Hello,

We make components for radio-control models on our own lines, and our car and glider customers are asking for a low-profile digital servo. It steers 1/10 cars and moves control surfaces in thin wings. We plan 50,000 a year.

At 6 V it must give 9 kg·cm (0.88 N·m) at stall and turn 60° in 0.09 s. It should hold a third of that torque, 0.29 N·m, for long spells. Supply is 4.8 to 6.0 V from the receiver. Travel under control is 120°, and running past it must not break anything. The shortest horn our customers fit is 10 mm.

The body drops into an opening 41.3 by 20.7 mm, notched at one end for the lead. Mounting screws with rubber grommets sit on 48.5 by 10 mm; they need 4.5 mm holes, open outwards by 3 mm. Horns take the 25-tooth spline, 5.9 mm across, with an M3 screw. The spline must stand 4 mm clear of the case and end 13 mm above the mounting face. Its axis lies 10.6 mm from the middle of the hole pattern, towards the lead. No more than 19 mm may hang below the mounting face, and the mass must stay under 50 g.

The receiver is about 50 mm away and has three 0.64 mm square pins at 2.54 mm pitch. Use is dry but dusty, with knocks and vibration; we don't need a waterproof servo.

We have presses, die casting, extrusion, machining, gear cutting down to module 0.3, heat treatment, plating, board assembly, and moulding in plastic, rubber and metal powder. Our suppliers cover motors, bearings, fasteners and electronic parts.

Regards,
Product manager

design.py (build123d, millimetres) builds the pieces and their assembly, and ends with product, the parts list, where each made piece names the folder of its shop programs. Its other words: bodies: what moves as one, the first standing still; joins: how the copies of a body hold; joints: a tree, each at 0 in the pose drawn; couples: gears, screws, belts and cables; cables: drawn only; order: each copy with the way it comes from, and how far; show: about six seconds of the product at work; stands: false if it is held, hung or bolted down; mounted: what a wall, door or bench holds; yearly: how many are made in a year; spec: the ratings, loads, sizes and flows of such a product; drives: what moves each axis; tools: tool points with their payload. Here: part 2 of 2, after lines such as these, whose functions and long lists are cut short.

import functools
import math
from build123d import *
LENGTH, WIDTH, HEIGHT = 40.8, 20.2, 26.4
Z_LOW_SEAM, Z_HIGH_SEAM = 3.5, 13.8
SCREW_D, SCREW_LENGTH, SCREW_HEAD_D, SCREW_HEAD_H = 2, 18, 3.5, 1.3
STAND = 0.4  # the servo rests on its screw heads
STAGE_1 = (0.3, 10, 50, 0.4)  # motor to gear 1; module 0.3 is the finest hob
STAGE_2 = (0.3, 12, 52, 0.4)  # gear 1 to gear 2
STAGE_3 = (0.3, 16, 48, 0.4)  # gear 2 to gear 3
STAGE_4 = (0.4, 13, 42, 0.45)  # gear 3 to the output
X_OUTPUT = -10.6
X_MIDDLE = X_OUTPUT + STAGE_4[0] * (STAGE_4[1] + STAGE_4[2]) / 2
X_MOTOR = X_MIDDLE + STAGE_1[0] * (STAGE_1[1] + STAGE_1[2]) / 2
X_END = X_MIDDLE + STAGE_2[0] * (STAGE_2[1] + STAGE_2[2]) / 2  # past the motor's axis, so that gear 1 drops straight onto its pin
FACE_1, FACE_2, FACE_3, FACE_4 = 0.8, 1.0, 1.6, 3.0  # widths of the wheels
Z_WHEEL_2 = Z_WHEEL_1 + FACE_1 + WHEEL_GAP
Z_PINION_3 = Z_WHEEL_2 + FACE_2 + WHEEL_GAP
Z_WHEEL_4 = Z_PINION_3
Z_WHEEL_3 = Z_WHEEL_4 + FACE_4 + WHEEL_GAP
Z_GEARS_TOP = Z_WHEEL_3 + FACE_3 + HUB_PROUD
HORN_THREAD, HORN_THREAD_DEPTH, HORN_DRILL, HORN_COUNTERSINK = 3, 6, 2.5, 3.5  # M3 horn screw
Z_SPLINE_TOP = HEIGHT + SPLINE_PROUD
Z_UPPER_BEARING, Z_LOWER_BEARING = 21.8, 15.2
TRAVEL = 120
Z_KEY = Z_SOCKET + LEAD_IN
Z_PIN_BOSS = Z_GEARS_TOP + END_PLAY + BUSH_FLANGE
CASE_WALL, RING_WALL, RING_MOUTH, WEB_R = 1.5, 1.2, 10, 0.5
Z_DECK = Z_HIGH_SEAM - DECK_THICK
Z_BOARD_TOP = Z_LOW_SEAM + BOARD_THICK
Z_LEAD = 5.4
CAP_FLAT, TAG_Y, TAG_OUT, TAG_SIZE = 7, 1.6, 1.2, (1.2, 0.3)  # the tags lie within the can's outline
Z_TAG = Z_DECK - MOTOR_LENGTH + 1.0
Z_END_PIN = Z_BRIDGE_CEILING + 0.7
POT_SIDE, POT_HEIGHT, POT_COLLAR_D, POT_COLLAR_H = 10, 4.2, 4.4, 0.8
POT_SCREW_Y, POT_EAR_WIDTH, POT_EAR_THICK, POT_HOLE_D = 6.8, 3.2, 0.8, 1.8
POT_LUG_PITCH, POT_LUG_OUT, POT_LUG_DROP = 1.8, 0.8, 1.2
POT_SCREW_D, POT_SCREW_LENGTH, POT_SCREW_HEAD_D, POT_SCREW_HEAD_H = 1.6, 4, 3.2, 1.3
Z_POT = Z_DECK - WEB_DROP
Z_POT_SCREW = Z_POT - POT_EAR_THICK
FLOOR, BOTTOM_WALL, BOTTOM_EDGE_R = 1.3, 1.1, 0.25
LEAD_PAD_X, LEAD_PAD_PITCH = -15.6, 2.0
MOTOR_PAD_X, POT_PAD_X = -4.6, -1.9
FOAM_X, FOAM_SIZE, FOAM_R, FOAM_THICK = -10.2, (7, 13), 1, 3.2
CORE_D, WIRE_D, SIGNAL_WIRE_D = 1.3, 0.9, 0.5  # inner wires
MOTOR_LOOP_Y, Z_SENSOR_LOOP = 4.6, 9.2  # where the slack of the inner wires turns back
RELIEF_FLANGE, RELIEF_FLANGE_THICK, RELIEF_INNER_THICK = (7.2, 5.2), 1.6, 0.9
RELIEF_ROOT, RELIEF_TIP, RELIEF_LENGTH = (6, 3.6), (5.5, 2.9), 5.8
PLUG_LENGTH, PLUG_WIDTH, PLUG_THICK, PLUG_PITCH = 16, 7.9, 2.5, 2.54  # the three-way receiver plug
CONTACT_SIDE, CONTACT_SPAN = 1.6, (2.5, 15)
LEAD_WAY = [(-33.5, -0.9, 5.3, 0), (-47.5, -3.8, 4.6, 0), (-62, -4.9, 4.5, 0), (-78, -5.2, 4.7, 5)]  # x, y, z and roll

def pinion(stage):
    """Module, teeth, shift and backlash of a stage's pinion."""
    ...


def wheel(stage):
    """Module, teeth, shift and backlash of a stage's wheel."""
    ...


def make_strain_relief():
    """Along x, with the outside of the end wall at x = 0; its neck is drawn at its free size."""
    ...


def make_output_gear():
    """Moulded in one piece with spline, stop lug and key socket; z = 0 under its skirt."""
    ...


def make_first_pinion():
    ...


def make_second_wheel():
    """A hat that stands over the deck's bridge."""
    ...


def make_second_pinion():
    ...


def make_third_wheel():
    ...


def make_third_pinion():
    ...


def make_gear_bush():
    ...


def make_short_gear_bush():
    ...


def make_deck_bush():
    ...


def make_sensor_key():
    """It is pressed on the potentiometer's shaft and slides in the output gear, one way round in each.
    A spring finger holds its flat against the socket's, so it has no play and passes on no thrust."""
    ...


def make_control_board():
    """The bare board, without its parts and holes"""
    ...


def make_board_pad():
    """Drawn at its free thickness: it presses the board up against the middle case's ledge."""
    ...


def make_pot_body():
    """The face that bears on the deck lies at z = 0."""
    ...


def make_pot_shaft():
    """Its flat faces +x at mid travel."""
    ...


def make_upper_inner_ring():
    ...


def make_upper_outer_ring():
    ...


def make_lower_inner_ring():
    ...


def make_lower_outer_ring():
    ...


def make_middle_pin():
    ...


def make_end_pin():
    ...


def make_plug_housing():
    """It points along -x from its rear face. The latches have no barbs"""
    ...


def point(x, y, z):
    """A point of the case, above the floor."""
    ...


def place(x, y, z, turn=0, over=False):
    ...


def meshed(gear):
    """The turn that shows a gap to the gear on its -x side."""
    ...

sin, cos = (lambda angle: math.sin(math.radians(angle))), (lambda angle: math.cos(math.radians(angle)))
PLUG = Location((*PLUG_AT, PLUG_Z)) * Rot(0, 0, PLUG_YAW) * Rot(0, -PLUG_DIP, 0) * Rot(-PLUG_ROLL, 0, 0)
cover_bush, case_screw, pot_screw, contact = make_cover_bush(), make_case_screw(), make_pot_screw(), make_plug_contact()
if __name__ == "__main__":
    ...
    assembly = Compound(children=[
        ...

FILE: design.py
        place(X_MIDDLE, 0, Z_PINION_3, over=True) * make_first_pinion(),  # First pinion-1
        place(X_END, 0, Z_WHEEL_2, meshed(wheel(STAGE_2))) * make_second_wheel(),  # Second wheel-1
        place(X_END, 0, Z_GEARS_TOP, meshed(pinion(STAGE_3)), over=True) * make_second_pinion(),  # Second pinion-1
        place(X_END, 0, Z_GEARS_TOP, over=True) * make_short_gear_bush(),  # Short gear bush-1
        place(X_MIDDLE, 0, Z_WHEEL_3 + FACE_3, over=True) * make_third_wheel(),  # Third wheel-1
        place(X_MIDDLE, 0, Z_PINION_3, meshed(pinion(STAGE_4))) * make_third_pinion(),  # Third pinion-1
        place(X_MIDDLE, 0, Z_PINION_3) * make_gear_bush(),  # Gear bush-1
        place(X_OUTPUT, 0, Z_LOWER_BEARING) * make_output_gear(),  # Output gear-1
        place(X_OUTPUT, 0, Z_UPPER_BEARING) * make_upper_inner_ring(),  # Upper inner ring-1
        place(X_OUTPUT, 0, Z_UPPER_BEARING) * make_upper_outer_ring(),  # Upper outer ring-1
        place(X_OUTPUT, 0, Z_LOWER_BEARING) * make_lower_inner_ring(),  # Lower inner ring-1
        place(X_OUTPUT, 0, Z_LOWER_BEARING) * make_lower_outer_ring(),  # Lower outer ring-1
        place(X_MIDDLE, 0, Z_DECK) * make_middle_pin(),  # Middle pin-1
        place(X_END, 0, Z_END_PIN) * make_end_pin(),  # End pin-1
        place(X_MIDDLE, 0, Z_HIGH_SEAM, over=True) * make_deck_bush(),  # Deck bush-1
        *[place(x, 0, Z_PIN_BOSS) * cover_bush for x in (X_MIDDLE, X_END)],  # Cover bush
        place(X_OUTPUT, 0, Z_KEY) * make_sensor_key(),  # Sensor key-1
        place(X_OUTPUT, 0, Z_POT) * make_pot_body(),  # Potentiometer body-1
        place(X_OUTPUT, 0, Z_POT) * make_pot_shaft(),  # Potentiometer shaft-1
        *[place(X_OUTPUT, side * POT_SCREW_Y, Z_POT_SCREW, over=True) * pot_screw for side in (-1, 1)],  # Sensor screw
        place(0, 0, Z_LOW_SEAM) * make_control_board(),  # Control board-1
        place(FOAM_X, 0, FLOOR) * make_board_pad(),  # Board pad-1
        place(-LENGTH / 2, 0, Z_LEAD) * make_strain_relief(),  # Strain relief-1
        PLUG * make_plug_housing(),  # Plug housing-1
        *[PLUG * Pos(0, k * PLUG_PITCH, 0) * contact for k in (-1, 0, 1)],  # Plug contact
    ])


def lead_core(k):
    """One core of the flat lead, from its pad through the strain relief to its contact: -1 ground, 0 plus, 1 signal.
    It lies flat on the board; only its tinned end turns down into the hole."""
    way = [[point(LEAD_PAD_X, k * LEAD_PAD_PITCH, Z_BOARD_TOP + CORE_D / 2), [-1, -0.6 * k, 0.2]]]
    way += [[point(x - LENGTH / 2, k * CORE_D, Z_LEAD), [-1, 0, 0]] for x in (CASE_WALL + RELIEF_INNER_THICK, -RELIEF_LENGTH)]
    spots = [Vector(way[-1][0]), *(Vector(x, y + k * CORE_D * cos(roll), z - k * CORE_D * sin(roll)) for x, y, z, roll in LEAD_WAY)]
    mouth, crimp = ((PLUG * Pos(x, k * PLUG_PITCH, 0)).position for x in (0, -CONTACT_SPAN[0]))
    way += [[list(spot), list((after - before).normalized())] for before, spot, after in zip(spots, spots[1:], [*spots[2:], mouth])]
    way += [[list(spot), list((crimp - mouth).normalized())] for spot in (mouth, crimp)]
    return {"d": CORE_D, "finish": "black plastic", "through": [["case", *step] for step in way]}


def motor_wire(side, colour):
    """It loops under the board, long enough for the board to be lifted out; only its tinned end turns up into the hole."""
    x_tag = X_MOTOR - CAP_FLAT - TAG_OUT
    bend, z_pad = (x_tag - MOTOR_PAD_X) / 2, Z_LOW_SEAM - WIRE_D / 2
    way = [
        (x_tag, TAG_Y, Z_TAG, 0, 1), (x_tag, MOTOR_LOOP_Y, Z_TAG, 0, 1), (x_tag - bend, MOTOR_LOOP_Y + bend, (Z_TAG + z_pad) / 2, -1, 0),
        (MOTOR_PAD_X, MOTOR_LOOP_Y, z_pad, 0, -1), (MOTOR_PAD_X, TAG_Y, z_pad, 0, -1),
    ]
    return {"d": WIRE_D, "finish": f"{colour} plastic", "through": [["case", point(x, side * y, z), [dx, side * dy, 0]] for x, y, z, dx, dy in way]}


def sensor_wire(k, colour):
    """It runs under the potentiometer and loops up beside it, long enough for the board to be soldered outside the case."""
    bend = 3 * SIGNAL_WIRE_D
    x_lug, x_up = X_OUTPUT - POT_SIDE / 2 - POT_LUG_OUT, POT_PAD_X - 2 * bend
    z_under = Z_POT - POT_HEIGHT - POT_LUG_OUT
    way = [
        (x_lug, Z_POT - POT_LUG_DROP, 0, -1), (x_lug, z_under + bend, 0, -1), (x_lug + bend, z_under, 1, 0), (x_up - bend, z_under, 1, 0), (x_up, z_under + bend, 0, 1),
        (x_up, Z_SENSOR_LOOP, 0, 1), (x_up + bend, Z_SENSOR_LOOP + bend, 1, 0), (POT_PAD_X, Z_SENSOR_LOOP, 0, -1), (POT_PAD_X, Z_BOARD_TOP, 0, -1),
    ]
    return {"d": SIGNAL_WIRE_D, "finish": f"{colour} plastic", "through": [["case", point(x, k * POT_LUG_PITCH, z), [dx, 0, dz]] for x, z, dx, dz in way]}


def made(folder, material, finish):
    return {"folder": folder, "material": material, "finish": finish}


def bought(name, material, finish, grams, **more):
    return {"bought": name, "material": material, "finish": finish, "grams": grams, **more}


def hinge(name, body, x, **more):
    return {"name": name, "type": "hinge", "on": "case", "moves": body, "at": point(x, 0, Z_WHEEL_4), "axis": [0, 0, 1], **more}


def put(*copies, side=1, travel=20):
    return {"put": list(copies), "from": [0, 0, side], "travel": travel}


MOTOR = "coreless DC motor 17 x 11.5, 6 V, 1.8 ohm, 26000 rpm at 0.05 A, 7.1 mN m at 3.3 A, knurled shaft 1.5"
POT = "servo potentiometer 5k linear, 10 x 10, 220 degrees, D shaft"
BEARING = "ball bearing MR106, open, 6 x 10 x 2.5"
UPPER_BEARING = "ball bearing 686, open, 6 x 13 x 3.5, static rating at least 340 N"
PLUG_NAME = "servo plug, 3-way, 2.54 pitch, 3 A, 5 A peak, gold contacts, crimped on its lead"
STALL_TORQUE = 0.88

product = {
    "name": "Low-profile digital RC servo",
    "yearly": 50000,
    "pieces": {
        "Top cover": made("top_cover", "PA6-GF30", "black plastic"),
        "Middle case": made("middle_case", "aluminium 6063-T6", "#1c1c20 anodised"),
        "Bottom cover": made("bottom_cover", "PA6-GF30", "black plastic"),
        "Gear deck": made("gear_deck", "PA6-GF30", "black plastic"),
        "Label": made("label", "PET", "#26262a plastic"),
        "Strain relief": made("strain_relief", "rubber NBR", "black rubber"),
        "Output gear": {**made("output_gear", "case-hardening steel 16MnCr5", "nickel"), "threads": [{"male": False, "d": HORN_THREAD, "pitch": 0.5, "from": [0, 0, Z_SPLINE_TOP - Z_LOWER_BEARING], "to": [0, 0, Z_SPLINE_TOP - Z_LOWER_BEARING - HORN_THREAD_DEPTH]}]},
        "Motor pinion": made("motor_pinion", "brass C360", "brass"),
        "First wheel": made("first_wheel", "aluminium 7075-T6", "aluminium"),
        "First pinion": made("first_pinion", "alloy steel 42CrMo4", "steel"),
        "Second wheel": made("second_wheel", "alloy steel 42CrMo4", "steel"),
        "Second pinion": made("second_pinion", "case-hardening steel 16MnCr5", "steel"),
        "Third wheel": made("third_wheel", "alloy steel 42CrMo4", "steel"),
        "Third pinion": made("third_pinion", "case-hardening steel 16MnCr5", "steel"),
        "Gear bush": made("gear_bush", "phosphor bronze", "bronze"),
        "Short gear bush": made("short_gear_bush", "phosphor bronze", "bronze"),
        "Cover bush": made("cover_bush", "brass C360", "brass"),
        "Deck bush": made("deck_bush", "brass C360", "brass"),
        "Sensor key": made("sensor_key", "PA6", "white plastic"),
        "Control board": made("control_board", "FR4", "green"),
        "Board pad": made("board_pad", "foam", "dark grey foam"),
        "Motor can": bought(MOTOR, "steel, nickel plated", "nickel", 12.6),
        "Motor cap": bought(MOTOR, "PBT with brass tags", "black plastic", 0.6),
        "Motor shaft": bought(MOTOR, "stainless steel", "steel", 0.17),
        "Potentiometer body": bought(POT, "PBT", "black plastic", 0.9),
        "Potentiometer shaft": bought(POT, "acetal", "black plastic", 0.1),
        "Upper inner ring": bought(UPPER_BEARING, "bearing steel", "steel", 0.3),
        "Upper outer ring": bought(UPPER_BEARING, "bearing steel", "steel", 1.6),
        "Lower inner ring": bought(BEARING, "bearing steel", "steel", 0.2),
        "Lower outer ring": bought(BEARING, "bearing steel", "steel", 0.4),
        "Middle pin": bought("needle roller 2 x 11.8, DIN 5402, sort -8/-10", "hardened steel, 60 HRC", "ground steel", 0.29),
        "End pin": bought("needle roller 2 x 7.8, DIN 5402, sort -8/-10", "hardened steel, 60 HRC", "ground steel", 0.19),
        "Case screw": bought("thread-forming screw 2 x 18, small pan head, cross recess PH0", "steel", "blackened steel", 0.45, threads=[{"male": True, "d": SCREW_D, "pitch": -0.6, "from": [0, 0, 0], "to": [0, 0, -SCREW_LENGTH]}]),
        "Sensor screw": bought("thread-forming screw 1.6 x 4, pan head, cross recess PH0", "steel", "zinc steel", 0.11, threads=[{"male": True, "d": POT_SCREW_D, "pitch": -0.5, "from": [0, 0, 0], "to": [0, 0, -POT_SCREW_LENGTH]}]),
        "Plug housing": bought(PLUG_NAME, "PA6", "black plastic", 0.25),
        "Plug contact": bought(PLUG_NAME, "phosphor bronze", "gold", 0.08),
    },
    # Each bearing is pressed by its standing ring; the turning ring is a push fit that the gear carries round.
    "bodies": {
        "case": ["Middle case-1"],
        "output shaft": ["Output gear-1", "Sensor key-1", "Potentiometer shaft-1", "Upper inner ring-1", "Lower outer ring-1"],
        "third gear": ["Third wheel-1", "Third pinion-1", "Gear bush-1"],
        "second gear": ["Second wheel-1", "Second pinion-1", "Short gear bush-1"],
        "first gear": ["First wheel-1", "First pinion-1"],
        "rotor": ["Motor shaft-1", "Motor pinion-1"],
    },
    "joins": [
        ["Motor can-1", "Middle case-1", "glue"],
        ["Label-1", "Top cover-1", "glue"],  # self-adhesive, as is the pad
        ["Board pad-1", "Bottom cover-1", "glue"],
        ["Motor pinion-1", "Motor shaft-1", "press"],
        ["First wheel-1", "First pinion-1", "press"],
        ["Second wheel-1", "Second pinion-1", "press"],
        ["Third wheel-1", "Third pinion-1", "press"],
        ["Gear bush-1", "Third pinion-1", "press"],
        ["Short gear bush-1", "Second pinion-1", "press"],
        ["Sensor key-1", "Potentiometer shaft-1", "press"],
        ["Upper outer ring-1", "Top cover-1", "press"],
        ["Lower inner ring-1", "Gear deck-1", "press"],
        ["Deck bush-1", "Gear deck-1", "press"],
        ["End pin-1", "Gear deck-1", "press"],
        ["Gear deck-1", "Top cover-1", "press"],
        *[[f"Cover bush-{n}", "Top cover-1", "press"] for n in (1, 2)],
    ],
    "joints": [
        hinge("output", "output shaft", X_OUTPUT, range=[-TRAVEL / 2, TRAVEL / 2]),  # what the controller allows; the hard stops lie at 90 each way
        hinge("gear 3", "third gear", X_MIDDLE),
        hinge("gear 2", "second gear", X_END),
        hinge("gear 1", "first gear", X_MIDDLE),
        hinge("motor", "rotor", X_MOTOR),
    ],
    "couples": [
        {"follows": "gear 3", "drive": "output", "ratio": -STAGE_4[2] / STAGE_4[1], "between": ["Third pinion-1", "Output gear-1"]},
        {"follows": "gear 2", "drive": "gear 3", "ratio": -STAGE_3[2] / STAGE_3[1], "between": ["Second pinion-1", "Third wheel-1"]},
        {"follows": "gear 1", "drive": "gear 2", "ratio": -STAGE_2[2] / STAGE_2[1], "between": ["First pinion-1", "Second wheel-1"]},
        {"follows": "motor", "drive": "gear 1", "ratio": -STAGE_1[2] / STAGE_1[1], "between": ["Motor pinion-1", "First wheel-1"]},
    ],
    # At 6 V, 0.1 ohm of bridge and lead leave the motor 6.7 mN m at stall; 210 to 1 at 64 % makes that 0.9 N m, a third of it for good.
    # Running free, the greased train draws 0.12 A and the output makes 725 degrees a second.
    "drives": [{"joint": "output", "by": ["Motor can-1", "Motor shaft-1"], "rated": 0.29, "peak": STALL_TORQUE, "speed": 667, "brake": False}],
    "tools": [{"on": "Output gear-1", "at": point(X_OUTPUT, 0, Z_SPLINE_TOP), "payload_kg": 9}],  # the stall pull across a horn of 1 cm; no horn is fitted, so the point lies on the axis
    # Rails: V+, 4.8 to 6 V and 3.2 A at stall, comes from the receiver by the lead's middle core to J1; 3V3, 10 mA, from regulator U2.
    # Motor: H-bridge Q1 to Q4 with gate transistors Q5 and Q6, by two wires from J2.
    # When the sensor stands still under full drive, U1 cuts the drive to a third, 1.05 A.
    # Potentiometer: across 3V3, its wiper to the 12-bit converter of U1, by three wires from J3.
    # Command pulses reach U1 by the lead's signal core. There is no brake, fan, fuse or stop button: cutting the supply stops it.
    "cables": [
        *[lead_core(k) for k in (-1, 0, 1)],  # they are one flat lead, and their bare ends go through the board
        *[motor_wire(side, colour) for side, colour in ((-1, "black"), (1, "red"))],
        *[sensor_wire(k, colour) for k, colour in ((-1, "black"), (0, "white"), (1, "red"))],
    ],
    "order": [
        put("Middle case-1"),
        {"group": "deck", "steps": [
            put("Gear deck-1"),
            put("Deck bush-1", "End pin-1"),
            put("Potentiometer body-1", "Potentiometer shaft-1", side=-1),  # with its three wires on
            put("Sensor screw-1", "Sensor screw-2", side=-1),
            put("Sensor key-1"),  # pressed against an anvil behind the shaft, then turned to mid travel
        ]},
        put("@deck"),
        put("Middle pin-1"),  # it stands on the case's motor ring
        {"group": "motor", "steps": [put("Motor can-1", "Motor cap-1", "Motor shaft-1"), put("Motor pinion-1")]},
        put("@motor", side=-1),  # up to the deck, which centres its nose
        {"group": "gear 1", "steps": [put("First wheel-1"), put("First pinion-1")]},
        put("@gear 1"),  # pins, bores, thrust faces and teeth are greased as each gear goes on
        {"group": "gear 2", "steps": [put("Second wheel-1"), put("Second pinion-1"), put("Short gear bush-1")]},
        put("@gear 2"),
        put("Lower inner ring-1", "Lower outer ring-1"),
        put("Output gear-1"),
        {"group": "gear 3", "steps": [put("Third pinion-1"), put("Third wheel-1"), put("Gear bush-1", side=-1)]},
        put("@gear 3"),
        {"group": "top", "steps": [put("Top cover-1"), put("Upper outer ring-1", "Upper inner ring-1", side=-1), put("Cover bush-1", "Cover bush-2", side=-1)]},
        put("@top"),
        put("Control board-1", side=-1),  # all eight wires are soldered to it outside the case, the motor's two to their tags afterwards
        put("Strain relief-1", side=-1),  # it is already on the lead
        {"group": "bottom", "steps": [put("Bottom cover-1"), put("Board pad-1")]},
        put("@bottom", side=-1),
        put(*[f"Case screw-{n}" for n in (1, 2, 3, 4)], side=-1),
        put("Label-1"),
        put("Plug housing-1", *[f"Plug contact-{n}" for n in (1, 2, 3)]),  # it comes on the lead
    ],
    "show": [
        {"move": {"output": TRAVEL / 2}, "seconds": 1},
        {"move": {"output": -TRAVEL / 2}, "seconds": 2},
        {"move": {"output": TRAVEL / 4}, "seconds": 1.2},
        {"move": {"output": -TRAVEL / 4}, "seconds": 1},
        {"move": {"output": 0}, "seconds": 0.8},
    ],
    "stands": False,
    "mounted": ["Top cover-1"],  # by its ears
    "spec": {
        "grams": 46.3,
        "size": [None, WIDTH, Z_SPLINE_TOP + STAND],
        "volts": 6,
        "mates": [["Output gear-1", "M3"]],
        "loads": [{"joint": "output", "newton_metres": STALL_TORQUE}, {"on": "Output gear-1", "newtons": 88, "way": [0, 1, 0], "at": point(X_OUTPUT, 0, Z_SPLINE_TOP)}],
    },
}
